We run assembly and machine-tending cells in which parts are moved between fixtures and machines on a shared table. We need a six-axis industrial robot arm for table mounting; its control cabinet stands apart and is not part of this request.

1. Payload: 11 kg including the gripper, with its centre of mass up to 80 mm ahead of the tool face and 50 mm off the tool axis.
2. Reach: 901.9 mm from the base axis to the wrist centre.
3. Joint speeds from base to tool: 300, 225, 330, 450, 450 and 700 degrees a second. The base must turn at least 300 degrees in all, the tool at least 600.
4. Repeatability: ±0.03 mm.
5. On loss of power every joint holds its load, and the arm knows its position when power returns.
6. If the base, shoulder or elbow joint runs away at full speed and load, no part may break off. A part that is spent and replaced is acceptable.
7. With the upper arm upright and the forearm level, at most 350 mm wide and 1,050 mm high. Mass at most 55 kg.
8. Our tables have four M12 threads on a 184 mm square, and two 8 mm dowels 192 mm apart, 60 mm ahead of the square's centre.
9. Tool face to ISO 9409-1-31.5-4-M5.
10. Twelve signal cores and four air lines of 4 mm tube, at 4 bar, must be available at the elbow. No cable may hang outside the arm between base and wrist.
11. Dust and splash protection to IP54.
12. Supply from the cabinet: 220 V AC, 2 kW.
13. Volume: 1,000 arms a year. Aim for a build cost of 8,000 dollars an arm, without the cabinet.

The designer's answer:

**What each joint must hold**

I split the reach into a 30 mm shoulder offset, a 450 mm upper arm and a forearm of 420 mm whose axis runs 40 mm above the elbow axis: 30 + 450 + √(420² + 40²) = 901.9 mm.

Stretched level, the load's centre is at most 1,049 mm from the shoulder axis, so it asks 11 × 9.81 × 1.049 = 113 N m. I estimate the links at 10.3, 4.9, 4.5 and 2.2 kg, with centres at 0.23, 0.45, 0.75 and 0.9 m. They add 97 N m, so J2 holds 210 N m. The same sum gives about 88 N m at J3. At J4 and J5 the load's lever is at most 177 mm, which makes about 20 N m with the wrist's own weight. J6 sees 11 × 9.81 × 0.05 = 5.4 N m.

J1 carries no gravity torque, but accelerates about 19 kg m² when the arm is stretched.

**Gears without backlash**

Over a metre, one arcminute of play moves the tool 0.29 mm, ten times the permitted error. That rules out ordinary planetary gearboxes. I use sealed strain wave reducers with built-in crossed roller bearings: size 32 at J1 and J2, 25 at J3, 20 at J4, and 17 at J5 and J6.

**Motors beside the joints**

A motor in line with the J2 reducer is the simplest drive. But reducer and braked motor are 65.5 + 128 mm long and start 56.5 mm from the middle, so they reach 250 mm to one side. With 152 mm on the other side the shoulder is 402 mm wide, against 350 allowed. I lay the motor across the shoulder, under its floor, and drive the reducer by a toothed belt in the left cheek. The shoulder is then 313 mm wide over its vent. J1, J3, J4 and J5 also have belts; J6 is short enough for direct drive.

The continuous torque is at most the motor's through its gearing, at 70 %, and at most what the reducer bears:

- J1: 750 W, 100:1 overall, 165 N m. Its peak of 300 N m brings the stretched arm to full speed in about 5.24 × 19 / 300 = 0.33 s, before the rotor is counted.
- J2: 750 W, 150:1, 250 N m for the 210 needed.
- J3: 400 W, 107:1, 94 N m for 88.
- J4: 200 W, 80:1, 34 N m for 20.
- J5: 200 W, 80:1, 22 N m for 20, set below what motor and reducer bear.
- J6: 100 W, 50:1, 11 N m for 5.4.

**A brake that fits in the base**

The J1 motor stands upright with its face 101.5 mm above the table. A braked motor 128 mm long would end 26.5 mm below the table top. I fit a plain motor of 93 mm, and a ring brake on the reducer's pulley. Its 4 N m holds 4 × 80 = 320 N m at the joint. The other motors have their own brakes: J2 holds 3.2 × 150 = 480 N m, J3 1.5 × 107 = 160 N m, J4 and J5 1.5 × 80 = 120 N m, and J6 0.32 × 50 = 16 N m.

**Forks, with the cables on the quiet side**

J2, J3 and J5 are forks: the reducer on the left, a ball bearing on a hollow journal on the right. A one-sided joint saves the journal, but the harness must then pass through the reducer and its belt, and a new belt means unplugging it. At J2 and J3 the journal gives a clear 60 mm bore instead. Its outer bearing ring slides against a wave spring, so the cheeks are not strained.

At J1 and J4 the harness does pass through the reducer. I accept that there.

**Links cast round their drives**

The six links are closed shells full of bosses. The upper arm milled from solid needs a billet of 234 × 158 × 593 mm, or 59 kg. Die casting cannot draw a core out of a hollow hub and waist, and six dies are hard to pay for with 1,000 arms a year. Sand casting in A356 with cores, then T6 and milling, serves the cost aim. Walls run from 6 mm in the base to 4 mm in the wrist, with 1.3° draft and 1 to 3 mm of stock on most machined faces.

Each moving link is screwed to its reducer output. At J2, twelve M5 screws at 7.2 kN hold 12 × 7,200 × 0.15 × 0.036 = 467 N m by friction, above the 333 N m peak. A bonded dowel clocks the joint.

**Plates, turned parts and covers**

Motor plates, the brake plate and the clamp bracket are laser-cut steel; slots in the motor plates tension the belts. Journals and tool flange are turned from C45, and the reducers' pulleys from 6061. The covers are moulded in PC-ABS. Both upper-arm covers come from one mould, and only one has its vent hole tapped. Under each lies 1.5 mm of foam, which feet at the screws squeeze to 1 mm.

Motors, reducers, bearings, belts, connectors and fittings are bought.

**Stopping a runaway**

Stretched and at full speed, the arm carries ½ × 19 × 5.24² = 260 J round J1, plus the drive's share. A cast lug under the shoulder bends a soft steel finger on the base. I estimate that the finger takes about 330 J before the lug rides over it. Round J2 the arm's own energy is about 140 J, which crushes a polyamide pad by 5 mm at up to 30 kN. J3 has the same pads; a cast rib round the elbow's barrel meets one at −61° and the other at 116°. Finger and pads are replaced after a crash.

**Lines through five joints**

The harness crosses J1 to J5 and is held on both sides of each at mid-range, so that twist spreads over a free length. The worst is J4: 190° over about 0.47 m, or 404° a metre, for cables rated at 450° in half a metre. The lines to J5 and J6 part at couplings behind the elbow cover, so the main harness goes in finished. Signals and air end on a pad on top of the elbow. The motors have multi-turn absolute encoders, kept alive by a battery behind a lid on the connector plate.

**Building and servicing it**

Assembly runs from the base up. The J1 drive goes in first, then the shoulder, whose output screws are driven through a floor hatch. At each fork the moving link goes between the cheeks, the reducer enters from the left, its output screws are driven from the right, and journal, pulley and belt follow. The J6 motor, adapter and reducer go in as one unit. Covers close last, and a 4 mm key or pin sets each joint's zero.

The J1 motor and belt are reached from below, so the arm must leave its table for that work.

**Check against the brief**

1. Payload: met for holding torque with the estimated masses, closest at J3 (88 of 94 N m) and J5 (20 of 22, 19.1 of it the load). The links must be weighed; if they are heavier, J3 may need a stronger motor. Life of the castings: to be tested.
2. Reach: met, 901.9 mm.
3. Speeds: within the motors' 6,000 rpm, with J4 and J5 exactly at it; to be tested under load. Ranges: met, 340° and 720°.
4. Repeatability: to be tested.
5. Holding: met by brake torque at every joint. Position: met while the battery is charged (5,200 mAh / 0.3 mA = 17,000 hours).
6. Runaway: to be tested. I expect slight yielding at the roots of the cast lugs, so the shoulder is inspected after a full crash. Before release I must work out these roots and the energy that the drives add, and thicken any lug that could crack. The ball bearings beside the J2 and J3 stops take most of the 30 kN, and are replaced too. With a lower limit of −65° at J3 and J4 turned 90°, a forearm cover would touch the upper arm while a J3 pad is crushed, and could be knocked off. The pad's 5 mm at a radius of 74 mm are about 4°, so J3's lower limit is −60° and its stop −61°: a runaway ends at about −65°, with the cover still clear. J4 to J6 have only controller limits.
7. Size: met, 313 of 350 mm wide and 929 of 1,050 mm high. Mass: met, 45 kg specified; with 11.8 kg for the base and 13.5 kg for the shoulder, my link estimates add up to about 47 of the 55 kg.
8. Table pattern: met, 13.5 mm holes on a 184 mm square, 8 mm dowel holes 192 mm apart and 60 mm ahead.
9. Tool face: met, four M5 on 31.5 mm, pilot 40, recess 20 and pin hole 5 mm.
10. Lines: met, twelve cores and four 4 mm tubes, inside the arm. How much of the 4 bar is left at the gripper's flow is still to be calculated. A plug or tubes on the elbow pad meet the fork beyond about 125° at J3, which could otherwise fold to 195°. So J3's upper limit is 115° and its stop 116°, and a runaway, which ends at about 116 + 4 = 120° on a crushed pad, should not knock off a plug; this gives up 80° of folding backward. The 5° left between them are to be checked with plugs and tubes fitted.
11. IP54: to be tested. The gaps between links rely on the seals of reducers and bearings.
12. Supply: to be tested. The motors' ratings add up to 2.4 kW, above the 2 kW, but they do not all work fully at once. The hardest cycle must be added up, and the amplifiers capped if it draws more.
13. Cost: not costed. Sand castings, stock motors, laser-cut plates and the shared cover mould serve it. Quotes for 1,000 arms a year must be set against the 8,000 dollars.

The first castings are X-rayed, above all the shoulder's deck, where the metal may shrink as it freezes.

design.py (build123d, millimetres) builds the pieces and their assembly, and ends with product, the parts list, where each made piece names the folder of its shop programs. Its other words: bodies: what moves as one, the first standing still; joins: how the copies of a body hold; joints: a tree, each at 0 in the pose drawn; couples: gears, screws, belts and cables; cables: drawn only; order: each copy with the way it comes from, and how far; show: about six seconds of the product at work; stands: false if it is held, hung or bolted down; mounted: what a wall, door or bench holds; yearly: how many are made in a year; spec: the ratings, loads, sizes and flows of such a product; drives: what moves each axis; tools: tool points with their payload; unit: two parts of one bought reducer or screw. Part 1 of 5:

FILE: design.py
"""Six-axis industrial robot arm, 11 kg, 901.9 mm reach, in its home pose: x across, y forward, z up."""

import functools
import math
from collections import defaultdict
from itertools import accumulate
from typing import NamedTuple

from build123d import *


# ---------------------------------------------------------------- axes
J2_HEIGHT = 365
J2_OFFSET = 30  # forward of J1
ARM_LENGTH = 450
ELBOW_OFFSET = 40  # J4 above J3
FOREARM_LENGTH = 420
FLANGE_DISTANCE = 90  # wrist centre to the tool face
J2_AT = Vector(0, J2_OFFSET, J2_HEIGHT)
J3_AT = J2_AT + (0, 0, ARM_LENGTH)
J5_AT = J3_AT + (0, FOREARM_LENGTH, ELBOW_OFFSET)
ORIGIN = {"base": Vector(), "shoulder": Vector(), "arm": J2_AT, "elbow": J3_AT, "forearm": J5_AT, "wrist": J5_AT, "flange": J5_AT}
RANGE = {"J1": (-170, 170), "J2": (-135, 100), "J3": (-60, 115), "J4": (-190, 190), "J5": (-120, 120), "J6": (-360, 360)}  # the controller's; J4 to J6 have no hard stops
OVERRUN = 1  # from the ends of the ranges of J1 to J3 to their hard stops
PAYLOAD_KG = 11

# ---------------------------------------------------------------- common sizes
DRAFT = math.tan(math.radians(1.3))
STOCK = 2  # on machined faces of the castings
LEAD_IN = 0.5
RAW_GAP, WAY_PLAY = 3, 0.6  # between a raw cast face and what moves past it; round a flange that goes in past a milled edge
FIT, LOOSE_FIT = 0.03, 0.08  # play of a ground pilot or ring, and of a turned or milled piece in a casting; off the shaft
PILOT_DEPTH, RUNNING_GAP = 2.5, 1.5  # of a reducer's output in its link, and round its housing
GASKET, SEAM, GASKET_PLAY = 1.5, 1, 0.3  # closed-cell foam, free and squeezed; a foot or a rebate sets the squeeze
SEAL, SEAL_SEAM = 1, 0.8  # rubber sheet under the metal lids, free and squeezed
ZERO_SLOT, ZERO_DEPTH = 4, 4  # a straight key or pin of 4 enters both links of an axis at its zero
PITCH = {3: 0.5, 4: 0.7, 5: 0.8, 6: 1, 8: 1.25, 10: 1, 16: 1.5}  # M10 and M16 are fine threads of fittings
CLEARANCE = {3: 3.4, 4: 4.5, 5: 5.5, 6: 6.6, 8: 9, 12: 13.5}
HEAD = {3: 5.5, 4: 7, 5: 8.5, 6: 10, 8: 13}  # ISO 4762
KEY_AF = {3: 2.5, 4: 3, 5: 4, 6: 5, 8: 6}
SINK_D = 6.72  # ISO 10642 M3

# ---------------------------------------------------------------- base
BASE_R, BASE_WALL = 106, 6
RING_R, RING_LOW, FLARE_LOW, BASE_TOP, BASE_TOP_T = 115, 136, 117, 159, 9
FOOT_T, FOOT_CORNER = 11, 10
FOOT_BOLTS, FOOT_SEAT, FOOT_DOWEL = 184, 26, (96, 60)  # square of the M12 bolts, seats for washers ISO 7089, two dowels of 8
CHANNEL_W, CHANNEL_DEPTH = 58, 2  # drains the foot from front to back
HEEL_HALF, HEEL_REAR = 82, -146  # the foot runs on under the connector box
BOX_HALF, BOX_HIGH, BOX_Z, BOX_CORNER = 69.5, 67, 72, 8
BOX_REAR = -205
BOX_RIM, BOX_LAND, BOX_FLANGE = 15, 10.5, 12  # the plate seats on the land
SIDE_BOSS_D, SIDE_BOSS_X, SIDE_BOSS_Y, SIDE_BOSS_Z, SIDE_BOSS_BLEND = 22, 110.5, 48, 36, 3
BOX_BOSS_D, BOX_BOSS_X, BOX_BOSS_Y, EARTH_Z, BOX_VENT_Z = 17, 73, -170, 37, 55
ZERO_REAR, ZERO_BLOCK_HALF, ZERO_LUG_HALF, ZERO_LUG_TOP = -123, 14, 9, 176
BOTTOM_OPENING = [(0, 78, 15), (-56, 56, 15), (-72, 20, 15), (-78, -14, 15), (-48, -116, 16), (0, -118, 16), (48, -116, 16), (78, -14, 15), (72, 20, 15), (56, 56, 15)]
BOTTOM_LAND, BOTTOM_RECESS, BOTTOM_T = 9, 5, 1.5
SHELF_X, SHELF_T, SHELF_REACH = 42, 9, (-125, -4)  # carry the J1 motor plate
BASE_CLAMP_AT = (-78, -14)
BRAKE_EARS, BRAKE_PLATE_T = [(78, -14), (56, 56), (0, 78)], 4  # carry the plate of the J1 brake

# ---------------------------------------------------------------- shoulder
SHOULDER_LOW, SHOULDER_HALF, SHOULDER_WALL = 160, 133, 5.5
CHEEK_R, CHEEK_INNER = 80, 90
FLOOR_Z, FLOOR_CORNER = 282, 25
FLOOR_LINE = [(-170, 258), (-60, FLOOR_Z), (13, FLOOR_Z), (165, 130)]  # y, z; falls at 45 degrees in front
# Side outlines are bands round circles (y, z, radius)
CHEEK = [(J2_OFFSET, J2_HEIGHT, CHEEK_R), (-24, 330, 58), (-27, 266, 58), (-42, 217, 30), (42, 239, 52)]
SHOULDER_MIDDLE = [(J2_OFFSET, J2_HEIGHT, CHEEK_R + 1), (-59, 330, 58), (-62, 256, 58), (-85, 130, 30), (64, 150, 52)]
SHOULDER_SIDE = [(J2_OFFSET, J2_HEIGHT, CHEEK_R + 0.6), (-27, 330, 58), (-31, 264, 58), (-62, 190, 30), (44, 222, 53)]
BEVEL_SLOPE, BEVEL_WIDTH = 1.5, 70  # from the cheek's outline out to the shoulder's
CHEEK_CROWN = [(J2_OFFSET, J2_HEIGHT, 48), (2, 340, 32), (2, 328, 31), (4, 316, 20), (34, 326, 30)]
BOWL_TOP = 300
BOWL = [(156, 112, 119, 2), (164, 119, 123, 2.1), (172, 125.5, 127, 2.35), (180, 131, 129.5, 2.6), (190, 137.5, 131, 3.1), (204, 144, 137, 3.3), (226, 152, 148, 3.7), (270, 163, 168, 4), (BOWL_TOP, 168, 176, 4)]  # z, half width, half depth, fullness
DECK_T, DECK_RIBS, DECK_SWELL = 8.5, 8, (75, 100)  # the plate on the J1 output thickens between these radii
DECK_CLAMP_R, DECK_CLAMP_Z, DECK_LEAN = 46, 198, 22.5  # the foot of the bracket, on which the screw of the clamp faces the front of the hatch
BRACKET_W, BRACKET_T, BRACKET_RISE, BRACKET_SCREWS = 14, 3, 34.5, [(19, 0), (28, 0)]
LIFT_X, LIFT_Y, LIFT_Z, LIFT_D, LIFT_BLEND = 115, -34, 432, 24, 4
EYE_THREAD = 14  # takes the shank of an eye bolt DIN 580 M8, 13 long
MARK_X, MARK_Z, MARK_D, J2_ZERO_R = 95, 450, 9, 76
PORT_X, PORT_Y, PORT_Z, PORT_D, PORT_BLEND = -8, -123, 189, 22, 2
LOW_VENT_Z = 177
SOCKETS, SOCKET_X, SOCKET_D = [(-104, 268), (-103, 206)], -80, 11  # y, z of the seats for a transport bracket
CAP_D, CAP_T, CAP_X, CAP_OPENING, CAP_PCD = 128, 3, 146.5, 111, 119.5
HATCH_HALF, HATCH_REAR, HATCH_BEND, HATCH_LIP, HATCH_T, HATCH_R, HATCH_CORNER, HATCH_FALL = 52, -61, 12, 94, 2, 3, 7, 45
HATCH_OPENING, HATCH_WINDOW, HATCH_LAND, HATCH_EDGE, HATCH_SUNK = 85, 76, 6.5, 5, 1.5  # the opening runs so far down the lip
LIP_LAND_START = 25  # the thick land under the lip begins below the J2 motor
J2_STOP_Y, J2_STOP_R, J2_STOP_X = 29, 113, 65  # the block on the arm
J2_LUG_X, J2_LUG_R, J2_LUG_W, J2_TRACK = 80, (95, 128), 15, 50  # the lugs pass over a milled track on the arm
J2_LUG_BACK, J2_LUG_SPREAD, J2_LUG_GROOVE = 14, 14, 5  # the cheek is so thick behind a lug, and so far round it; a round groove eases its loaded root

# ---------------------------------------------------------------- lower arm
ARM_WALL, ARM_DEPTH = 5, 64  # half depth
REAR_WAIST, FRONT_WAIST, ARM_ROOT = (53, 150), (46, 190), 45  # half depth and height of each waist; they clear the shoulder and the forearm beyond the stops
HOLLOW_D, HOLLOW_ANGLE = 104, -70.5  # the folded forearm lies in a hollow in front of the crotch
HUB_R, HUB_HALF, HUB_BLEND = 79, 87.5, 8
RELIEF_R, RELIEF_RISE, RELIEF_HALF, RELIEF_RAMP = 92, 24, 58, 10
WAIST_HALF, WAIST_CROWN, FLARE_START, FORK_LOW = 79, 9, 178, 229
FORK_HALF, FORK_CORNER, PRONG_INNER, PRONG_BOSS = 117, 50, 86, 79.5
CROTCH, CROTCH_FALL, CROTCH_FLAT, CROTCH_RISE = 321, 50, 45, 36  # the elbow cover swings past this raw face
ARM_VENT_Z, ARM_SOCKETS = 149, [(92, -52, 238), (72, -46, 210)]  # distance to the left, y, z
ARM_CLAMP_X, ARM_CLAMP_Z = 70, 262
J3_ZERO_R, J3_ZERO_X, J3_ZERO_D = 70, 87, 11
J3_LUG_HALF, J3_LUG_X, J3_LUG_R, J3_LUG_ROOT, J3_PAD_R = 24, 78, (66, 91), 50, 74
PRONG = [(0, ARM_LENGTH, ARM_DEPTH), (FORK_CORNER - ARM_DEPTH, FORK_LOW + FORK_CORNER, FORK_CORNER), (ARM_DEPTH - FORK_CORNER, FORK_LOW + FORK_CORNER, FORK_CORNER)]
PRONG_CROWN = [(0, ARM_LENGTH, 36), (-10, 283, 26), (10, 283, 26)]

# ---------------------------------------------------------------- elbow
ELBOW_WALL, ELBOW_REAR, ELBOW_NOSE = 5, -63, 95  # lengths
BARREL_R, BARREL_HALF = 63.5, 77
ELBOW = [(0, -45, 150), (-44.5, 69, 30), (-36.5, -30, 38), (0, 57, 130), (36.5, -30, 38), (44.5, 69, 30)]  # x, z, radius
ELBOW_FRONT = [(0, 41, 53), (-8, 45, 46), (-10, -12, 40), (0, -9, 45), (10, -12, 40), (8, 45, 46)]
ELBOW_CROWN = [(0, -34, 120), (-35, 59, 22), (-33, -26, 24), (0, 44, 100), (33, -26, 24), (35, 59, 22)]
ELBOW_TAPER = [(ELBOW_REAR - 6, -0.002), (ELBOW_REAR, 0), (-5, 0.015), (25, 0.04), (50, 0.13), (70, 0.3), (86, 0.58), (ELBOW_NOSE + 6, 1)]  # y, share of the way to the front outline
PAD_HALF, PAD_TOP, PAD_REACH, PAD_X = 31, 109, (-46, 58), 9.5
USER_Y, AIR_Y = -28, (-5, 11, 27, 43)
J3_RIB_R, J3_RIB_X, J3_RIB_GAP, J3_RIB_BACK, J3_RIB_BEND = (46, 79), 83.5, 2, 8, 20  # the last is the angle from its middle to each bend
ELBOW_CLAMP_AT = (-48, 10, 48)
PANEL_Y, PANEL_T, PANEL_SCREWS, PANEL_EAR = -37, 1.5, [(-58, 62), (-58, 72)], 10  # the plate at which the harness of the forearm parts from the main one
PANEL_COUPLINGS = {("J5", 1): (-40, 72), ("J5", -1): (-35, 86), ("J6", -1): (-20.5, 86), ("J6", 1): (-25.5, 72)}

# ---------------------------------------------------------------- forearm and wrist
FOREARM_WALL, FOREARM_REAR = 4.5, -323.5
TUBE = [(-330, 52, 52, 2), (-310, 52, 52, 2), (-290, 51, 51, 2), (-270, 49, 48.5, 2), (-245, 48, 46, 2.15), (-220, 49.5, 45, 2.4), (-195, 53, 44.5, 2.7), (-165, 55, 43, 3)]  # y, half width, half height, fullness
WRIST_FORK_HALF, WRIST_GAP, WRIST_CROTCH, WRIST_CORNER = 60, 45, -74, 14
WRIST_PRONG = [(0, 0, 50), (-148, 0, 50)]
WRIST_FORK_MIDDLE = [(0, 0, 52), (-180, 0, 51)]
WRIST_PRONG_CROWN, BELT_CROWN = [(0, 0, 28), (-138, 0, 28)], [(0, 0, 18), (-124, 0, 18)]
CROTCH_HOLE, FOREARM_MOUTH = 56, 94
WEB_BOSS, WEB_T, WEB_BLEND = 64, 8, 5  # the plate on the J4 output falls from a boss wider than its pilot, and curves into the tube
FOREARM_CLAMP_AT, PRONG_CLAMP_AT = (52, -158), (57, -71)
J5_ZERO_R, J5_ZERO_D, J5_ZERO_LUG, J5_ZERO_EAR = 57, 11, (WRIST_GAP, 55), (33, 40.5)  # pin holes under the axis, in the right prong and in the wrist
WRIST_WALL, WRIST_HALF, WRIST_BARREL_R, WRIST_NOSE = 4, 41, 36, 45
WRIST = [(-58, 22, 19, 2.6), (-55, 29, 25.5, 2.9), (-48, 34.5, 31, 3), (-36, 36.5, 35, 3), (-18, 37.5, 38.5, 2.8), (4, 39, 40.5, 2.4), (26, 40.5, 41.5, 2.1), (50, 42, 42, 2)]
ADAPTER_T, ADAPTER_SPIGOT = 5, 66
ZERO_RING_T, ZERO_RING_D, ZERO_RING_LENGTH, ZERO_DOWEL = 5, 67, 27, (3, 24)  # brings the zero slot of the wrist forward, beside that of the tool flange
# Tool face to ISO 9409-1-31.5-4-M5
TOOL_PILOT, TOOL_RECESS, TOOL_STEP, TOOL_PCD, TOOL_PIN, TOOL_D = 40, 20, 6, 31.5, 5, 58

# ---------------------------------------------------------------- connector plate; places from its middle
PLATE_T, PLATE_SCREW = 4, (62, 60)
HEAVY_AT, HEAVY_FLANGE, HEAVY_CUTOUT, HEAVY_SCREW = (-36, 4), (43, 93, 4), (35, 65), (16, 41.5)  # size 10B bulkhead housing, M4
ROUND_AT, ROUND_CUTOUT, ROUND_SCREW = (0, 15), 16.5, 9
LID_AT, LID_SIZE, LID_T, LID_SCREW, HOLDER_SIZE, HOLDER_FLANGE, HOLDER_DEPTH = (35.5, 19), (35, 50), 1.5, (13.5, 21), (18, 34), 2.5, 57
AIR_AT, AIR_PITCH, PLATE_EARTH_AT = (2, -34), 18, (35, -34)
CELL_D, CELL_L, PACK_PLUG, POLE_PITCH = 14.5, 50.5, (5, 8, 5), 4  # ER14505
PACK_FLOOR = SEAL_SEAM - 0.2 - CELL_L
PACK = [(0, way * CELL_D / 2, CELL_D / 2) for way in (1, -1)]
ROUND_FLANGE, LEVER_PIVOT, FITTING_LENGTH, TERMINAL_LENGTH = 2.5, 21, 18, 18.3
BOARD_CORNER, BOARD_HOLE, BOARD_IN, BOARD_OUT = 3, 3.2, (27, 0), (-6, -15)
BOARD_SIZE, BOARD_T, BOARD_AT, BOARD_SCREW, STANDOFF = (70, 44), 1.6, (8, 44), (30.5, 17.5), 10

# ---------------------------------------------------------------- stops
BLOCK_SIZE, BLOCK_CORNER, BLOCK_SCREW, BLOCK_SCREWS = (36, 24, 22), 3, 8, [(-9, 0), (9, 0)]  # J2; its pocket takes the shear
STOP_PAD = (28, 8, 12)  # J2 and J3: polyamide, which 140 J crush by 5 at 30 kN or less
FINGER, FINGER_T, FINGER_LIFT, FINGER_BLEND = [(73, 6.6), (104, 4.3)], 12, 0.3, 4
ANCHOR_SIZE, ANCHOR_CORNER, ANCHOR_PLAY, ANCHOR_SCREW, ANCHOR_SCREWS = (74, 15, 6), 3.5, 0.4, 6, [(-28, 0), (28, 0)]  # its foot, and how deep that stands in its pocket
J1_LUG_R, J1_LUG_ROOT, J1_LUG_FEED, J1_LUG_NOSE = 92, 22, 107, 4  # a wedge, whose faces meet the finger squarely; above and outside that it widens into deck and skirt


# ---------------------------------------------------------------- drives
class Reducer(NamedTuple):
    """A sealed strain wave unit. Its output face is z = 0, and it lies below."""
    size: int
    od: float  # flange
    front: float  # output face to the flange
    flange: float
    length: float  # output face to the end of the housing
    pcd: float
    screw: int
    body: float  # pilot on both sides of the flange
    out_d: float
    out_pcd: float
    out_count: int
    bore: float
    in_d: float
    in_pcd: float
    in_screw: int
    stub: float  # input end beyond the housing
    plate: float  # thickness of the link on the output
    hole: float  # middle hole in that link
    dowel: tuple  # diameter, length
    grams: int
    sunk: float = 0  # counterbores of the screws in that link


class Motor(NamedTuple):
    """An AC servo motor. Its flange face is z = 0, and its shaft points up."""
    watts: int
    torque: float
    brake_torque: float
    frame: float
    pilot: float
    pcd: float
    screw: int
    flange: float
    stator: float
    brake: float
    encoder: float
    shaft: float
    shaft_length: float
    key: tuple  # width, length
    plate: float  # thickness of what it is screwed to
    grams: int


class Support(NamedTuple):
    """A thin ball bearing on a hollow journal. The journal's flange seats on z = 0, and it points down."""
    d: float
    od: float
    width: float
    pilot: float
    bore: float
    flange_d: float
    flange: float
    pcd: float
    screw: int
    way: float  # bore behind the bearing's seat, through which the output screws are driven
    spring: tuple  # of the wave spring: working height, thickness
    grams: int


class Drive(NamedTuple):
    name: str
    link: str
    moves: str
    plane: Plane  # on the reducer's output face; x points to the motor's side
    reducer: Reducer
    ratio: int
    motor: Motor
    teeth: tuple = None  # motor pulley, reducer pulley, belt
    belt: float = 9
    lean: float = 0  # of the belt, from the plane's x
    side: int = 1  # 1: the motor lies on the output's side of the belt
    plugs: float = 0  # turn of the motor about its shaft
    ears: list = None  # slots of the motor plate
    gap: float = 1  # between that plate and the motor's pulley


# The reducers have the flanges, bores and overall lengths of sealed hollow-shaft units of the high-torque series: 65.5, 55.5, 51.5 and 56.5
SIZE_32 = Reducer(32, 142, 42.5, 11, 58.5, 132, 5, 110, 92, 72, 12, 36, 54, 45, 4, 7, 9, 56, (6, 16), 3900)
SIZE_32_DECK = SIZE_32._replace(plate=10, sunk=3)
SIZE_25 = Reducer(25, 110, 26.5, 7, 48.5, 102, 4, 85, 74, 57, 12, 29, 42, 35.5, 3, 7, 9, 44, (5, 16), 1900)
SIZE_20 = Reducer(20, 90, 27.5, 8, 45.5, 83, 3, 70, 60, 46, 12, 21, 32, 26, 3, 6, 11, 34, (4, 12), 1150)
SIZE_17 = Reducer(17, 80, 22, 6, 44.5, 74, 3, 60, 50, 40, 12, 19, 32, 26, 3, 12, 5, 30, (3, 10), 800)
SIZE_17_DIRECT = SIZE_17._replace(front=20, length=30, out_d=53, out_pcd=47, out_count=8, bore=16, stub=0, grams=650)  # the short unit that takes a motor's shaft
FLANGE_SCREWS, PULLEY_SCREWS = 12, 6
# Flanges, pilots, shafts and lengths are those of stock motors of the 80, 60 and 40 frames with absolute encoders
MOTOR_750 = Motor(750, 2.39, 3.2, 80, 70, 90, 6, 8, 56, 35, 29, 19, 35, (6, 25), 6, 2800)
MOTOR_750_BARE = MOTOR_750._replace(brake_torque=0, brake=0, grams=2200)  # the base is too low for a braked one
MOTOR_400 = Motor(400, 1.27, 1.5, 60, 50, 70, 5, 7, 58, 30, 23, 14, 30, (5, 20), 5, 1480)
MOTOR_200 = MOTOR_400._replace(watts=200, torque=0.64, stator=40, grams=1150)
MOTOR_100 = Motor(100, 0.32, 0.32, 40, 30, 46, 4, 5, 47, 20, 18, 8, 25, (3, 14), 5.5, 600)
BRAKE_D, BRAKE_BORE, BRAKE_T, BRAKE_PCD, BRAKE_HUB, BRAKE_DISC, BRAKE_TORQUE = 92, 54, 16, 82, 18, (74, 3), 4  # a hollow spring brake on the pulley of the J1 reducer
LARGE_SUPPORT = Support(70, 90, 10, 9.5, 60, 108, 5, 99, 5, 82, (2.8, 0.8), 135)
SMALL_SUPPORT = Support(40, 52, 7, 8, 30, 68, 4, 60, 3, 46.5, (2.4, 0.6), 32)
JOURNAL_SCREWS, JOURNAL_STEP, JOURNAL_END, CABLE_EDGE = 6, 4, 1, 1.5
JOURNAL_CLAMP_DROP, SPRING_WAVES, SPRING_PRESS = 35, 4, 0.2
DOWEL_PLAY, DOWEL_BOND = 0.03, 1.5  # a reducer is ordered with a slip fit for its dowel, at least so many diameters deep
DOWEL_TRAVEL = 0.25  # the pilot centres a link, so its dowel stands in a short radial slot
SEAT_PRESS, WHEEL_RELIEF = 0.02, (1.5, 0.3)  # the bearing seats are ground to m5
ROTOR_SHARE, ENCODER_SHARE = 0.55, 0.6  # of a motor's frame
SOCKET_W, SET_SCREW, HUB_FRONT = 10, 8, -7
BELT_PITCH, PITCH_LINE, PULLEY_FLANGE = 5, 0.57, 1.5
GROOVE_DEPTH, GROOVE_R, GROOVE_FLANK, GROOVE_EDGE = 2.16, 1.6, 6, 0.48  # HTD 5M: depth, root radius, flank angle, tip radius
EAR_LENGTH = {"J2": 24, "J3": 12, "J4": 19, "J5": 11}  # the short ones are tapped through
EAR_D, SLOT_TRAVEL, PLATE_EDGE = 13, 1.5, {6: 8, 5: 6.5}  # the edge by the motor's screws
SLEEVES = {"J1": (1.5, 1, 26), "J4": (0.8, 0.7, 4)}  # wall, play, and length beyond the pulley; a plug of 12 passes J4 beside three cables
SLEEVE_FIT, SLEEVE_FLARE, OUTPUT_RECESS = 0.2, 6, 2
KEY_SEAT = {3: (1.8, 1.4), 5: (3, 2.3), 6: (3.5, 2.8)}  # DIN 6885: depth in the shaft and in the hub
BELT_BACK, BELT_TOOTH = 1.17, [(-1.9, 0), (-1.5, 0.45), (-1.1, 1.55), (0, 2.06), (1.1, 1.55), (1.5, 0.45), (1.9, 0)]  # chords of the round tooth
CLIP_WIDTH, CLIP_BAND, CLIP_TAB, CLIP_REACH, CLIP_SCREW = 12, 2.3, 1.8, 7.5, 5
CLIP_SIZE = {15: 21, 13: 19, 11: 17, 4: 11, 2: 9}  # by the number of lines; each is smaller than their tightest bundle
TIE_WIDTH, TIE_T, TIE_HEAD = 4.8, 1.3, (8, 5.6)
MOTOR_CABLE, USER_CABLE, AIR_TUBE = 4.8, 4.8, 4
POWER_CABLE = {750: 7, 400: 6, 200: MOTOR_CABLE, 100: MOTOR_CABLE}  # by the watts; phases and earth of 0.75, 0.5 and 0.34 mm2
COUPLING_D, COUPLING_L, COUPLING_MATE, COUPLING_X, COUPLING_Y, COUPLING_LEVEL = 12, 36, 10, 66, -114, 6.6  # in the right prong of the forearm
COUPLING_COLLAR, COUPLING_BARB, BRAKE_CABLE = 14, 12.6, 4
USER_NOSE, USER_BEAD, USER_PLUG_D, USER_PLUG_DROP, USER_PLUG_REACH, USER_PLUG_TURN = 4, 2.5, 15, 13, 14, 145  # the angled plug under the socket on the elbow

WIDE_EARS = [(14, 37), (-14, 37), (-14, -37), (14, -37)]
J1 = Drive("J1", "base", "shoulder", Plane((0, 0, 185), (0, -1, 0), (0, 0, 1)), SIZE_32_DECK, 80, MOTOR_750_BARE, (32, 40, 72), 12, 0, -1, 0, [(8, 48), (-26, 48), (-26, -48), (8, -48)])
J2 = Drive("J2", "shoulder", "arm", Plane(J2_AT + (-56.5, 0, 0), (0, 0, -1), (1, 0, 0)), SIZE_32, 120, MOTOR_750, (32, 40, 91), 12, -20.5, 1, 90, [(54, -30), (54, 6), (-22, 51)], 4)
J3 = Drive("J3", "arm", "elbow", Plane(J3_AT + (-62.5, 0, 0), (0, 0, -1), (1, 0, 0)), SIZE_25, 100, MOTOR_400, (30, 32, 100), 9, 0, 1, 180, WIDE_EARS, 7)
J4 = Drive("J4", "elbow", "forearm", Plane(J3_AT + (0, 130.5, ELBOW_OFFSET), (0, 0, -1), (0, 1, 0)), SIZE_20, 80, MOTOR_200, (28, 28, 54), 9, 0, -1, 270, WIDE_EARS, 11.5)
J5 = Drive("J5", "forearm", "wrist", Plane(J5_AT + (-29, 0, 0), (0, -1, 0), (1, 0, 0)), SIZE_17, 80, MOTOR_200, (28, 28, 80), 9, 0, 1, 180, [(39, 12), (-39, 12), (-39, -12), (39, -12)], 11.5)
J6 = Drive("J6", "wrist", "flange", Plane(J5_AT + (0, 76, 0), (0, 0, -1), (0, 1, 0)), SIZE_17_DIRECT, 50, MOTOR_100, side=-1, plugs=90)
DRIVES = [J1, J2, J3, J4, J5, J6]
SUPPORTS = {"J2": LARGE_SUPPORT, "J3": LARGE_SUPPORT, "J5": SMALL_SUPPORT}


# ---------------------------------------------------------------- covers
class Cover(NamedTuple):
    """A moulded cover. Its rim lies on z = 0, and it swells up to its crown."""
    rim: list
    crown: list
    depth: float
    edge: float  # width of the sloping band
    swell: list  # share of the way to the crown, share of the depth
    land: float  # width of the casting's rim
    screw: int
    near: list  # the screws stand next to these places, each in a boss that widens the land inward
    vent: tuple = None


def mirrored(circles):
    return [(-u, v, r) for u, v, r in reversed(circles)]


COVER_WALL, WELL_FLOOR, COVER_INSET = 3, 3, 0.3
SCREW_EDGE, SCREW_BOSS = {3: 4, 4: 4.5}, {3: 14, 4: 15}  # by the screw: its distance from the rim, and the diameter of its boss
GATE_FLAT = (4, 1.5)  # on the rim of each cover
VENT_THREAD, VENT_LENGTH = 6, 12
ROUND_SWELL = [(0, 0), (0.015, 0.14), (0.08, 0.33), (0.22, 0.56), (0.43, 0.77), (0.7, 0.92), (1, 1)]
FACET_SWELL = [(0, 0), (0.02, 0.17), (0.12, 0.36), (0.3, 0.54), (0.52, 0.71), (0.76, 0.87), (1, 1)]
DEEP_SWELL = [(0, 0), (0.07, 0.13), (0.2, 0.28), (0.39, 0.45), (0.49, 0.68), (0.58, 0.88), (0.74, 0.98), (1, 1)]
SHOULDER_COVER = Cover(mirrored(CHEEK), mirrored(CHEEK_CROWN), 18, 32, ROUND_SWELL, 8, 3, [(-2, 435), (51, 386), (79, 306), (79, 235), (20, 191), (-66, 202), (-94, 290), (-104, 385), (-54, 437)], (-J2_OFFSET, 390))
ARM_COVER = Cover(PRONG, PRONG_CROWN, 18, 28, ROUND_SWELL, 8, 3, [(s * u, v) for s in (1, -1) for u, v in [(28, 503), (60, 446), (60, 381), (60, 314), (49, 250)]], (0, ARM_LENGTH + 8))
ELBOW_COVER = Cover(ELBOW, ELBOW_CROWN, 21, 17, FACET_SWELL, 8, 4, [(0, 101), (0, -69), *[(s * u, v) for s in (1, -1) for u, v in [(65, 85), (70, 14), (55, -58)]]])
FOREARM_COVER = Cover(WRIST_PRONG, WRIST_PRONG_CROWN, 18, 22, ROUND_SWELL, 9, 3, [(u, s * v) for s in (1, -1) for u, v in [(34, 28), (-42, 44), (-110, 44), (-180, 30)]])
BELT_COVER = FOREARM_COVER._replace(crown=BELT_CROWN, depth=37, edge=32, swell=DEEP_SWELL)  # over the pulleys of J5
COVERS = {"Shoulder": SHOULDER_COVER, "Arm": ARM_COVER, "Elbow": ELBOW_COVER, "Forearm": FOREARM_COVER, "Belt": BELT_COVER}


# ================================================================ drawing aids
def left(x, y=0, z=0):
    return Plane((-x, y, z), (0, -1, 0), (-1, 0, 0))


def right(x, y=0, z=0):
    return Plane((x, y, z), (0, 1, 0), (1, 0, 0))


def rear(y, x=0, z=0):
    return Plane((x, y, z), (1, 0, 0), (0, -1, 0))


def top(z, x=0, y=0):
    return Plane((x, y, z))


def under(z):
    return Plane((0, 0, z), (-1, 0, 0), (0, 0, -1))


def flip(plane):
    return Plane(plane.origin, plane.x_dir, -plane.z_dir)


def moved(plane, u=0, v=0, w=0):
    return Plane(plane.from_local_coords((u, v, w)), plane.x_dir, plane.z_dir)


def turned(plane, angle):
    return Plane(plane.origin, plane.x_dir.rotate(Axis((0, 0, 0), plane.z_dir), angle), plane.z_dir)


def within(link, plane):
    """A plane of the robot, in the coordinates of a link."""
    return Plane(plane.origin - ORIGIN[link], plane.x_dir, plane.z_dir)


def on(link, plane):
    """A plane of a link, in the coordinates of the robot."""
    return Plane(plane.origin + ORIGIN[link], plane.x_dir, plane.z_dir)


def polar(r, angle, u=0, v=0):
    return u + r * math.cos(math.radians(angle)), v + r * math.sin(math.radians(angle))


def ring(pcd, count, start=0):
    return [polar(pcd / 2, start + 360 * k / count) for k in range(count)]


def corners(u, v, at=(0, 0)):
    return [(at[0] + a * u, at[1] + b * v) for a, b in ((1, 1), (-1, 1), (-1, -1), (1, -1))]


def oblong(width, height, r, at=(0, 0)):
    return [(u, v, r) for u, v in corners(width / 2 - r, height / 2 - r, at)]


def band_arcs(circles, inset=0):
    """A taut band round circles (u, v, radius), counter-clockwise: each arc as its centre, radius and two angles."""
    leaves = [math.degrees(math.atan2(v2 - v, u2 - u) - math.acos((r - r2) / math.hypot(u2 - u, v2 - v))) for (u, v, r), (u2, v2, r2) in zip(circles, circles[1:] + circles[:1])]
    return [(u, v, r - inset, leaves[k - 1], leaves[k - 1] + (leaves[k] - leaves[k - 1]) % 360) for k, (u, v, r) in enumerate(circles)]


def band(plane, circles, inset=0):
    arcs = [[plane.from_local_coords((*polar(r, t, u, v), 0)) for t in (a, (a + b) / 2, b)] for u, v, r, a, b in band_arcs(circles, inset)]
    return Face(Wire([edge for arc, after in zip(arcs, arcs[1:] + arcs[:1]) for edge in (Edge.make_three_point_arc(*arc), Edge.make_line(arc[2], after[0]))]))


def blend(first, second, share):
    return [tuple(a + (b - a) * share for a, b in zip(p, q)) for p, q in zip(first, second)]


def on_band(circles, inset, u, v):
    """The place next to u, v that lies so far inside a band, and the way out from it."""
    ways = [(cu, cv, r, a + (b - a) * k / 90) for cu, cv, r, a, b in band_arcs(circles) for k in range(91)]
    beyond, angle = max(((u - cu) * polar(1, t)[0] + (v - cv) * polar(1, t)[1] - r, t) for cu, cv, r, t in ways)
    return *polar(-beyond - inset, angle, u, v), angle


def hull(points, r):
    """Circles at those of the points that a band round them all touches."""
    def side(chain):
        out = []
        for u, v in chain:
            while len(out) > 1 and (out[-1][0] - out[-2][0]) * (v - out[-2][1]) - (out[-1][1] - out[-2][1]) * (u - out[-2][0]) < 1e-6:
                out.pop()
            out.append((u, v, r))
        return out[:-1]
    points = sorted((round(u, 6), round(v, 6)) for u, v in points)
    return side(points) + side(points[::-1])


def oval(plane, half, high, n):
    """A section between an ellipse (n = 2) and a rectangle, with draft from u = 0."""
    lean, fine = DRAFT * min(n - 2, 1), []
    for k in range(361):
        c, s = polar(1, k / 2 - 90)
        full = (abs(c) ** n + abs(s) ** n) ** (-1 / n)
        fine.append((half * full * c, full * s * (high - lean * half * full * c)))
    run = [0, *accumulate(math.dist(a, b) for a, b in zip(fine, fine[1:]))]
    step = run[-1] / 14
    points = [fine[min(range(361), key=lambda i: abs(run[i] - k * step))] for k in range(15)]
    return Face(Wire([Edge.make_spline([plane.from_local_coords((way * u, way * v, 0)) for u, v in points], [(plane.x_dir * end + plane.y_dir * lean) * way * step for end in (1, -1)], parameters=list(range(15)), scale=False) for way in (1, -1)]))


def even(rows, count):
    """Rows at even steps, on curves that pass through the given ones and never overshoot them."""
    steps = [math.dist(a[:3], b[:3]) for a, b in zip(rows, rows[1:])]
    rates = [[(v - u) / h for u, v in zip(a, b)] for a, b, h in zip(rows, rows[1:], steps)]
    slopes = [rates[0], *([2 * p * q / (p + q) if p * q > 0 else 0 for p, q in zip(a, b)] for a, b in zip(rates, rates[1:])), rates[-1]]
    out = []
    for i in range(count):
        s, k = i * sum(steps) / (count - 1), 0
        while k < len(steps) - 1 and s > steps[k]:
            s, k = s - steps[k], k + 1
        t, h = s / steps[k], steps[k]
        out.append([(1 + 2 * t) * (1 - t) ** 2 * a + t * (1 - t) ** 2 * h * p + t * t * (3 - 2 * t) * b + t * t * (t - 1) * h * q for a, b, p, q in zip(rows[k], rows[k + 1], slopes[k], slopes[k + 1])])
    return out


def outline(plane, points):
    return Face(Wire.make_polygon([plane.from_local_coords((u, v, 0)) for u, v in points]))


def slab(plane, circles, z0, z1, inset=0, mode=Mode.ADD):
    extrude(band(plane.offset(z0), circles, inset), amount=z1 - z0, dir=plane.z_dir, mode=mode)


def rods(plane, points, d, z0, z1, mode=Mode.ADD, taper=0):
    """Round bosses or holes along the plane's z; d holds at z1, and a taper widens them toward z0."""
    starts = [moved(plane, u, v, z0) for u, v in points]
    add([Solid.make_cone(d / 2 + taper * (z1 - z0), d / 2, z1 - z0, p) if taper else Solid.make_cylinder(d / 2, z1 - z0, p) for p in starts], mode=mode)


def rod(plane, d, z0, z1, mode=Mode.ADD, taper=0):
    rods(plane, [(0, 0)], d, z0, z1, mode, taper)


def brick(plane, u, v, w, mode=Mode.ADD):
    add(Solid.make_box(u[1] - u[0], v[1] - v[0], w[1] - w[0], moved(plane, u[0], v[0], w[0])), mode=mode)


def revolved(plane, points):
    """A profile (radius, z), turned about the plane's z."""
    return Solid.revolve(outline(Plane(plane.origin, plane.x_dir, -plane.y_dir), points), 360, Axis(plane.origin, plane.z_dir))


def turn(plane, points, mode=Mode.ADD):
    add(revolved(plane, points), mode=mode)


def drafted(plane, u, v, half, mode=Mode.ADD):
    """A block that is u by v at half to each side of its parting plane, and grows toward it."""
    levels = [(plane.offset(w), DRAFT * (half - abs(w))) for w in (-half, 0, half)]
    loft([outline(p, [(u[0] - g, v[0] - g), (u[1] + g, v[0] - g), (u[1] + g, v[1] + g), (u[0] - g, v[1] + g)]) for p, g in levels], ruled=True, mode=mode)


def hexagon(plane, af, z0, z1, mode=Mode.ADD):
    extrude(outline(plane.offset(z0), ring(af / math.cos(math.pi / 6), 6)), amount=z1 - z0, dir=plane.z_dir, mode=mode)


# ================================================================ machined features; each plane's z points out of the metal
class Holes(NamedTuple):
    name: str
    plane: Plane
    at: list
    d: float
    depth: float
    kind: str = "drill"  # or "tap", "ream", "spot" (flat-bottomed), "sink" (countersink)
    rise: float = 0  # metal above the plane
    through: bool = False

    def tools(self):
        r, end = self.d / 2, -self.depth
        if self.kind in ("tap", "ream") and not self.through:
            core, deeper = (r - PITCH[self.d] / 2, 3 * PITCH[self.d]) if self.kind == "tap" else (r - 0.1, 1)
            wall = [(r, self.rise), (r, end), (core, end), (core, end - deeper), (0, end - deeper)]
        else:
            wall = [(r, 0), (0, -r)] if self.kind == "sink" else [(r, self.rise), (r, end - self.through), (0, end - self.through)]
        tool = revolved(Plane.XY, [(0, self.rise), *wall])
        return [tool.moved(moved(self.plane, u, v).location) for u, v in self.at]


class Bore(NamedTuple):
    name: str
    plane: Plane
    d: float
    top: float
    floor: float
    cored: float = 0  # diameter as cast
    fit: bool = False  # H7, with a lead-in at its top
    behind: bool = False  # a face that looks away, cut through the cored hole

    def tools(self):
        r = self.d / 2
        mouth = [(r + LEAD_IN, self.top), (r, self.top - LEAD_IN)] if self.fit else [(r, self.top)]
        return [revolved(self.plane, [(0, self.top), *mouth, (r, self.floor), (0, self.floor)])]


class Pocket(NamedTuple):
    name: str
    plane: Plane
    circles: list
    top: float

    def tools(self):
        return [Solid.extrude(band(self.plane, self.circles), self.plane.z_dir * self.top)]


def zero_slot(plane, start, end, depth=ZERO_DEPTH):
    """It runs along the plane's y, from its open end."""
    return Pocket("zero slot", plane, [(0, start, ZERO_SLOT / 2), (0, end, ZERO_SLOT / 2)], depth)


def machine(*features):
    add([tool for feature in features for tool in feature.tools()], mode=Mode.SUBTRACT)


def face_off(*planes):
    for plane in planes:
        brick(plane, (-700, 700), (-700, 700), (0, 120), Mode.SUBTRACT)


# ================================================================ places in the drives
def pitch_r(teeth):
    return teeth * BELT_PITCH / math.tau


def tooth_face(drive):
    return drive.belt + (2 if drive.belt > 9 else 1.5)


def belt_span(drive):
    """Distance between the pulleys that a belt of whole teeth gives."""
    small, large, belt = drive.teeth
    b = (belt - (small + large) / 2) * BELT_PITCH
    return (b + math.sqrt(b * b - 8 * (pitch_r(large) - pitch_r(small)) ** 2)) / 4


def belt_plane(drive):
    """Through the middle of the belt, on the reducer's axis, with x toward the motor."""
    return turned(drive.plane.offset(-drive.reducer.length - 1 - PULLEY_FLANGE - tooth_face(drive) / 2), drive.lean)


def pulley_height(drive):
    """From the motor's face to the middle of its pulley."""
    return drive.motor.plate + drive.gap + PULLEY_FLANGE + tooth_face(drive) / 2


def motor_plane(drive):
    """On the motor's face, with z along its shaft and x toward the reducer's side."""
    if not drive.teeth:
        return drive.plane.offset(-drive.reducer.length - 0.5 - drive.motor.plate)
    at = belt_plane(drive).from_local_coords((belt_span(drive), 0, drive.side * pulley_height(drive)))
    return Plane(at, -drive.plane.x_dir, drive.plane.z_dir * -drive.side)


def ear_plane(drive):
    """Where the motor plate seats on its link."""
    return motor_plane(drive) if drive.side > 0 else flip(motor_plane(drive).offset(drive.motor.plate))


def ear_points(drive):
    return [(u, v * drive.side) for u, v in drive.ears]


def ear_screw(drive):
    return drive.motor.screw - 1


def seat_plane(drive):
    """Where the reducer's flange seats; J4 and J6 go in from the front, the others from behind."""
    r = drive.reducer
    return drive.plane.offset(-r.front - r.flange) if drive.name in ("J4", "J6") else flip(drive.plane.offset(-r.front))


def journal_plane(drive):
    """Where the journal's flange seats, opposite the reducer's; the harness comes from its -y."""
    at = seat_plane(drive).origin
    return turned(right(-at.X, at.Y, at.Z), -90 if drive.name == "J5" else 0)


def bearing_top(support):
    return -support.pilot - JOURNAL_STEP


def reducer_seat(drive, wall):
    r, plane = drive.reducer, within(drive.link, seat_plane(drive))
    return [Bore("reducer seat", plane, r.od + WAY_PLAY, STOCK + 0.5, 0, r.body - 2 * STOCK),
            Bore("reducer pilot", plane, r.body, 0, -wall - 1.5, r.body - 2 * STOCK, fit=True),
            Holes("reducer screws", plane, ring(r.pcd, FLANGE_SCREWS, 15), r.screw, wall, "tap", through=True)]


def reducer_way(drive, land):
    """Trims the land of the cover and its bosses where the reducer passes."""
    plane = within(drive.link, seat_plane(drive))
    return Bore("way of the reducer", plane, drive.reducer.od + WAY_PLAY, land + plane.origin.X, STOCK + 0.5, drive.reducer.od - 4 * STOCK)


def journal_way(drive, land):
    plane, d = within(drive.link, journal_plane(drive)), SUPPORTS[drive.name].flange_d
    return Bore("way of the journal", plane, d + WAY_PLAY, land - plane.origin.X, STOCK + 0.5, d - 2 * STOCK)


def dowel_at(r):
    return [polar(r.out_pcd / 2, 15 - 180 / r.out_count)]


def output_room(drive):
    """Diameter of the link's recess round the reducer's housing."""
    return FOREARM_MOUTH if drive is J4 else drive.reducer.body + 2 * RUNNING_GAP


def output_seat(drive, depth=0):
    """Every face that runs beside the housing is machined; depth is that of the output face in the link."""
    r, plane, room, raw = drive.reducer, within(drive.moves, flip(drive.plane)), output_room(drive), PILOT_DEPTH + STOCK + 0.5
    screws_at = ring(r.out_pcd, r.out_count, 15)
    return [*[Bore("recess round the reducer", plane, room, depth, raw, room - 2 * STOCK)] * (depth > raw),
            Bore("face round the output", plane, room, raw, PILOT_DEPTH, r.hole - 2 * STOCK),
            Bore("output pilot", plane, r.out_d, PILOT_DEPTH, 0, r.hole - 2 * STOCK, fit=True),
            Bore("middle hole", plane, r.hole, 0, -r.plate - STOCK, r.hole - 2 * STOCK, fit=True),
            Holes("counterbores", flip(plane).offset(r.plate - r.sunk), screws_at, HEAD[r.screw] + 1.5, 0, "spot", r.sunk + 1) if r.sunk else
            Bore("seat of the screw heads", plane, r.out_pcd + HEAD[r.screw] + 6, -r.plate, -r.plate - 3, r.hole, behind=True),
            Holes("output screws", plane, screws_at, CLEARANCE[r.screw], r.plate + 1),
            Holes("output dowel", plane, dowel_at(r), r.dowel[0] - 0.5, r.plate + 1),
            Pocket("slot of the dowel", plane.offset(-r.plate - 1), [(r.out_pcd / 2 + way * DOWEL_TRAVEL, 0, r.dowel[0] / 2) for way in (-1, 1)], r.plate + 1)]


def output_boss(drive):
    """Takes the plate for a reducer's output, with stock on both faces, out of a core."""
    r, plane = drive.reducer, within(drive.moves, drive.plane)
    rod(plane, output_room(drive) - 1, -PILOT_DEPTH - STOCK, 0, Mode.SUBTRACT)
    if not r.sunk:
        rod(plane, r.out_pcd + HEAD[r.screw] + 4, 0, r.plate + 1.5, Mode.SUBTRACT)
    rod(plane, r.hole - 2 * STOCK, -PILOT_DEPTH - STOCK - 1, r.plate + 4)


def journal_seat(drive, wall):
    s, plane = SUPPORTS[drive.name], within(drive.link, journal_plane(drive))
    return [Bore("journal seat", plane, s.flange_d + WAY_PLAY, STOCK + 0.5, 0, s.od - 2 * STOCK),
            Bore("journal pilot", plane, s.od, 0, -wall - 1.5, s.od - 2 * STOCK, fit=True),
            Holes("journal screws", plane, ring(s.pcd, JOURNAL_SCREWS), s.screw, wall, "tap", through=True)]


def spring_floor(support):
    return bearing_top(support) - support.width - support.spring[0]


def bearing_seat(drive, face, depth):
    """The outer ring slides in its seat, so that the cheeks aren't strained and the journal comes out with its bearing."""
    s = SUPPORTS[drive.name]
    floor = journal_plane(drive).origin.X + spring_floor(s) - face
    return [Bore("bearing seat", right(face), s.od, 0, floor, bearing_way(s), fit=True), Bore("way of the output screws", right(face), s.way, floor, -depth - 0.5, bearing_way(s))]


def bearing_way(support):
    """As cast."""
    return support.way - 2 * STOCK

def bearing_boss(drive, face, depth, wall):
    """Takes the ring round a support bearing out of a core."""
    s = SUPPORTS[drive.name]
    rod(right(face), bearing_way(s), -depth - 6, 4)
    turn(right(face), [(r, w) for r, w in corners((s.od - bearing_way(s)) / 4 + wall / 2, depth / 2, ((s.od + bearing_way(s)) / 4 + wall / 2, -depth / 2))], Mode.SUBTRACT)


class Clamp(NamedTuple):
    """A P-clip on a link. Its screw stands at the plane's origin, its loop lies toward -x, and the harness runs along y."""
    lines: int
    link: str
    plane: Plane


def clip_reach(lines):
    return CLIP_SIZE[lines] / 2 + CLIP_REACH


def clamp_seat(clamp):
    return [Holes("clamp seat", clamp.plane, [(0, 0)], EAR_D + 3, 0, "spot", STOCK), Holes("clamp screw", clamp.plane, [(0, 0)], CLIP_SCREW, 1.5 * CLIP_SCREW, "tap")]


def clamp_boss(clamp, length, bracket=0):
    """Takes the boss of a clamp, and its bracket to the wall, out of a core."""
    rod(clamp.plane, EAR_D, -length, 1.5, Mode.SUBTRACT)
    if bracket:
        brick(clamp.plane, (0, bracket), (-5, 5), (1 - length, -2), Mode.SUBTRACT)


def motor_seat(drive):
    plane, points, length = within(drive.link, ear_plane(drive)), ear_points(drive), EAR_LENGTH[drive.name]
    return [Holes("motor plate seats", plane, points, EAR_D + 3, 0, "spot", STOCK),
            Holes("motor plate screws", plane, points, ear_screw(drive), min(length, 13), "tap", through=length < 13)]


def motor_ears(drive):
    rods(within(drive.link, ear_plane(drive)), ear_points(drive), EAR_D, -EAR_LENGTH[drive.name], 1.5, Mode.SUBTRACT)


def motor_window(drive, z0, z1):
    side = drive.motor.frame
    slab(within(drive.link, motor_plane(drive)), oblong(side + 2 * SLOT_TRAVEL + 3, side + 4, 7), z0, z1)


def cover_screws(cover):
    return [on_band(cover.rim, SCREW_EDGE[cover.screw], u, v) for u, v in cover.near]


def cover_opening(cover, plane, z0, z1, mode=Mode.ADD):
    """The room inside a land and its bosses."""
    with BuildPart() as opening:
        slab(plane, cover.rim, z0, z1, cover.land)
        rods(plane, [p[:2] for p in cover_screws(cover)], SCREW_BOSS[cover.screw], z0, z1, Mode.SUBTRACT)
    add(opening.part, mode=mode)


def cover_holes(cover, plane):
    return Holes("cover screws", plane, [p[:2] for p in cover_screws(cover)], cover.screw, 2 * cover.screw - 0.5, "tap")


def swell(plane, cover, wall=0, inset=COVER_INSET):
    """Sections of a cover's outside or, with a wall, of the room under it."""
    steps, faces = even(cover.swell, 12), []
    for k, (share, rise) in enumerate(steps):
        (s0, r0), (s1, r1) = steps[max(k - 1, 0)], steps[min(k + 1, len(steps) - 1)]
        slope = math.atan2((r1 - r0) * cover.depth, (s1 - s0) * cover.edge)
        level = rise * cover.depth - wall * math.cos(slope) - (0.5 if wall and k == 0 else 0)
        faces.append(band(plane.offset(level), blend(cover.rim, cover.crown, share), inset + wall * math.sin(slope)))
    return faces


# ================================================================ base
def box_opening(inset):
    return oblong(2 * (BOX_HALF - inset), 2 * (BOX_HIGH - inset), max(BOX_CORNER - inset, 5))


BOX_OUTLINE = box_opening(0)
BOX_FACE = rear(BOX_REAR, z=BOX_Z)
BOX_SCREWS = [(a * PLATE_SCREW[0], b * PLATE_SCREW[1]) for a in (-1, 0, 1) for b in (-1, 0, 1) if a or b]
BOTTOM_SEAT = under(BOTTOM_RECESS)
BOTTOM_OUTLINE = [(u, v, r + BOTTOM_LAND) for u, v, r in BOTTOM_OPENING]
BOTTOM_SCREWS = [on_band(BOTTOM_OUTLINE, BOTTOM_LAND / 2, s * u, v)[:2] for s in (1, -1) for u, v in [(30, 88), (84, 40), (92, -14), (72, -92), (35, -138)]]
ANCHOR_R = FINGER[0][0] - ANCHOR_SIZE[1] / 2
J1_STOP = turned(top(BASE_TOP - ANCHOR_SIZE[2], 0, -ANCHOR_R), 180)
BRAKE_SEAT, BRAKE_SEATS = under(ear_plane(J1).origin.Z), [(-x, y) for x, y in BRAKE_EARS]
BASE_CLAMP = Clamp(15, "base", moved(under(ear_plane(J1).origin.Z), -BASE_CLAMP_AT[0], BASE_CLAMP_AT[1]))
EARTH_SEAT, BOX_VENT_SEAT = left(BOX_BOSS_X, BOX_BOSS_Y, EARTH_Z), right(BOX_BOSS_X, BOX_BOSS_Y, BOX_VENT_Z)
SIDE_BOSSES = [(SIDE_BOSS_Y, SIDE_BOSS_Z), (-SIDE_BOSS_Y, SIDE_BOSS_Z)]
BASE_CUTS = [
    Pocket("recess of the bottom plate", BOTTOM_SEAT, [(u, v, r + 0.5) for u, v, r in BOTTOM_OUTLINE], BOTTOM_RECESS),
    Pocket("drain channel", under(CHANNEL_DEPTH), oblong(CHANNEL_W, 300, 1), CHANNEL_DEPTH),
    *reducer_seat(J1, BASE_TOP - seat_plane(J1).origin.Z),
    Holes("motor plate seats", ear_plane(J1), ear_points(J1), EAR_D + 3, 0, "spot", STOCK),
    Holes("motor plate screws", ear_plane(J1), ear_points(J1), ear_screw(J1), SHELF_T, "tap", through=True),
    Holes("clamp seat", BASE_CLAMP.plane, [(0, 0)], EAR_D + 3, 0, "spot", STOCK),
    Holes("clamp screw", BASE_CLAMP.plane, [(0, 0)], CLIP_SCREW, SHELF_T, "tap", through=True),
    Holes("bottom plate screws", BOTTOM_SEAT, BOTTOM_SCREWS, 4, FOOT_T - 1, "tap"),
    Holes("foot bolts", under(0), corners(FOOT_BOLTS / 2, FOOT_BOLTS / 2), CLEARANCE[12], FOOT_T + 2),
    Holes("dowels", under(0), corners(*FOOT_DOWEL)[:2], 8, 6, "ream"),
    Holes("seats of the foot bolts", top(FOOT_T - 1.5), corners(FOOT_BOLTS / 2, FOOT_BOLTS / 2), FOOT_SEAT, 0, "spot", 4),
    Pocket("seat of the stop", J1_STOP, oblong(*ANCHOR_SIZE[:2], ANCHOR_CORNER), ANCHOR_SIZE[2]),
    Holes("stop screws", J1_STOP, ANCHOR_SCREWS, ANCHOR_SCREW, J1_STOP.origin.Z - seat_plane(J1).origin.Z + STOCK, "tap", through=True),
    Holes("brake plate seats", BRAKE_SEAT, BRAKE_SEATS, EAR_D + 3, 0, "spot", STOCK),
    Holes("brake plate screws", BRAKE_SEAT, BRAKE_SEATS, 5, SHELF_T, "tap", through=True),
    zero_slot(top(BASE_TOP - 6), ZERO_REAR - 4, 2 - RING_R, 6),
    Pocket("rebate of the gasket", BOX_FACE.offset(-SEAM), box_opening(BOX_LAND), SEAM),
    Holes("connector plate screws", BOX_FACE, BOX_SCREWS, 4, 8, "tap"),
    *[Holes("side bosses", side(SIDE_BOSS_X), SIDE_BOSSES, SIDE_BOSS_D + 3, 0, "spot", STOCK) for side in (left, right)],
    *[Holes("threads for transport brackets", side(SIDE_BOSS_X), SIDE_BOSSES, 8, 12, "tap") for side in (left, right)],
    *[Holes("boss on the box", plane, [(0, 0)], BOX_BOSS_D + 3, 0, "spot", STOCK) for plane in (EARTH_SEAT, BOX_VENT_SEAT)],
    Holes("earth screw", EARTH_SEAT, [(0, 0)], 5, 12, "tap"),
    Holes("vent", BOX_VENT_SEAT, [(0, 0)], VENT_THREAD, VENT_LENGTH, "tap"),
]


def box_section(inset):
    """The connector box, with a low ridge above and below for draft."""
    a, b, c, d = box_opening(inset)
    ridge = a[1] + DRAFT * a[0]
    return [a, (0, ridge, a[2]), b, c, (0, -ridge, a[2]), d]


@functools.cache
def base_skin():
    """The casting's outside, with stock; it parts at x = 0."""
    with BuildPart() as foot:
        drafted(Plane.YZ, (-BASE_R, BASE_R), (-8, FOOT_T), BASE_R)
        fillet([e for e in foot.edges() if abs(e.center().X) > BASE_R - 1 and e.length < 30], FOOT_CORNER)
    with BuildPart() as skin:
        turn(Plane.XY, [(0, -8), (BASE_R - 0.5, -8), (BASE_R - 0.5, FLARE_LOW), (RING_R, RING_LOW), (RING_R, BASE_TOP + 8), (0, BASE_TOP + 8)])
        fillet([e for e in skin.edges().filter_by(GeomType.CIRCLE) if abs(e.center().Z - FLARE_LOW) < 1], 25)
        add(foot.part)
        drafted(Plane.YZ, (HEEL_REAR, -60), (-7, FOOT_T - 1), HEEL_HALF)
        slab(BOX_FACE, box_section(0), BOX_REAR + 40, 8)
        drafted(Plane.YZ, (ZERO_REAR, -100), (RING_LOW, BASE_TOP + 7), ZERO_BLOCK_HALF)
        for side in (left, right):
            rods(side(SIDE_BOSS_X), SIDE_BOSSES, SIDE_BOSS_D, -25, 1.5, taper=DRAFT)
            fillet(skin.edges(Select.NEW).filter_by(GeomType.BSPLINE), SIDE_BOSS_BLEND)
        for plane in (EARTH_SEAT, BOX_VENT_SEAT):
            rod(plane, BOX_BOSS_D, -6, 1.5, taper=DRAFT)
        drafted(Plane.YZ, (BOX_REAR - 1, 130), (-1.5, BASE_TOP + 1.5), RING_R + 1, Mode.INTERSECT)
    return skin.part


@functools.cache
def base_core():
    r, seat = BASE_R - BASE_WALL, seat_plane(J1).origin.Z
    with BuildPart() as core:
        turn(Plane.XY, [(0, FOOT_T + 1), (r, FOOT_T + 1), (r, FLARE_LOW + 1), (RING_R - BASE_WALL, RING_LOW + 1), (RING_R - BASE_WALL, BASE_TOP - BASE_TOP_T), (J1.reducer.od / 2 + 12, BASE_TOP - BASE_TOP_T), (J1.reducer.od / 2 + 2, seat - STOCK), (0, seat - STOCK)])
        fillet([e for e in core.edges().filter_by(GeomType.CIRCLE) if e.radius > r - 1], 3)
        slab(BOX_FACE, box_section(BASE_WALL), BOX_REAR + 50, -BOX_FLANGE)
        with BuildPart(mode=Mode.SUBTRACT):
            shelf = top(ear_plane(J1).origin.Z)
            brick(shelf, (-RING_R, -SHELF_X), SHELF_REACH, (1, SHELF_T))
            brick(shelf, (SHELF_X, RING_R), (SHELF_REACH[0], -72), (1, SHELF_T))
            rods(ear_plane(J1), ear_points(J1), EAR_D - 1, -2, 1.5)
            rod(BASE_CLAMP.plane, EAR_D, -2, 1.5)
            for x, y in BRAKE_EARS:
                brick(turned(moved(shelf, x, y), math.degrees(math.atan2(y, x))), (0, 30), (-EAR_D / 2 + 1, EAR_D / 2 - 1), (1, SHELF_T - 1))
            rods(BRAKE_SEAT, BRAKE_SEATS, EAR_D - 1, -SHELF_T, 1.5)
            rod(shelf, J1.reducer.od + 3, -2, SHELF_T, Mode.SUBTRACT)
        slab(J1_STOP, oblong(*ANCHOR_SIZE[:2], ANCHOR_CORNER), -9, 0, -6, Mode.SUBTRACT)
        slab(BOX_FACE, box_section(BOX_RIM), -BOX_FLANGE - 1, 5)
        with BuildPart():
            brick(Plane.XY, (-BASE_R, BASE_R), (HEEL_REAR, BASE_R), (-5, FOOT_T - 4))
            rod(Plane.XY, 2 * r - 2, 0, FOOT_T + 4)
            brick(Plane.XY, (0.5 + BASE_WALL - BOX_HALF, BOX_HALF - BASE_WALL - 0.5), (HEEL_REAR, 0), (0, FOOT_T + 6))
            slab(Plane.XY, BOTTOM_OPENING, -6, FOOT_T + 7, mode=Mode.INTERSECT)
        rod(Plane.XY, J1.reducer.body - 2 * STOCK, seat - 5, BASE_TOP + 5)
    return core.part


def make_base():
    with BuildPart() as base:
        add(base_skin())
        add(base_core(), mode=Mode.SUBTRACT)
        face_off(under(0), top(BASE_TOP), BOX_FACE)
        machine(*BASE_CUTS)
    return base.part


# ================================================================ shoulder
SHOULDER_LAND = left(SHOULDER_HALF)
CAP_SEAT = right(CAP_X - SEAL_SEAM, J2_OFFSET, J2_HEIGHT)
HATCH_SEAT = top(FLOOR_Z - HATCH_SUNK)
HATCH_FLAT_END = HATCH_BEND - HATCH_R * math.tan(math.radians(HATCH_FALL / 2))
# The screws stand in two end rows, clear of the arm's hub, and the hatch slides out forward under it
HATCH_SCREWS = [(k * (HATCH_HALF - HATCH_EDGE), HATCH_REAR + HATCH_EDGE) for k in (-1, 0, 1)]
LIP_SCREWS = [(k * (HATCH_HALF - HATCH_EDGE), HATCH_LIP - HATCH_EDGE) for k in (-1, 0, 1)]
HATCH_SEALED = HATCH_REAR + 2 * HATCH_EDGE - 0.5, HATCH_LIP - 2 * HATCH_EDGE + 0.5  # ends of the rebate for its gasket


def lip_plane(r):
    """The underside of the hatch's lip, or of its gasket's, after a bend of this radius."""
    return Plane((0, *polar(r, 90 - HATCH_FALL, HATCH_FLAT_END, -r)), (1, 0, 0), (0, *polar(1, 90 - HATCH_FALL)))


LIP_SEAT = Plane(HATCH_SEAT.location * lip_plane(HATCH_R).location)
BRACKET_FOOT, BRACKET_BACK = moved(turned(top(DECK_CLAMP_Z), DECK_LEAN + 90), 0, -DECK_CLAMP_R), -CLIP_SIZE[15] / 2 - CLIP_BAND
BRACKET_FACE = Plane((BRACKET_BACK, 0, BRACKET_RISE), (0, 0, 1), (1, 0, 0))
DECK_CLAMP = Clamp(15, "shoulder", Plane(BRACKET_FOOT.location * BRACKET_FACE.location))
DECK_THREAD = DECK_CLAMP_Z - J1.plane.origin.Z + PILOT_DEPTH
PORT_SEAT, LOW_VENT_SEAT = rear(PORT_Y, PORT_X, PORT_Z), left(SHOULDER_HALF, 0, LOW_VENT_Z)
CHEEK_WALL = journal_plane(J2).origin.X - CHEEK_INNER
CHEEK_BULGE = SHOULDER_COVER._replace(rim=CHEEK, crown=CHEEK_CROWN, depth=SHOULDER_COVER.depth + SEAM + 0.5)
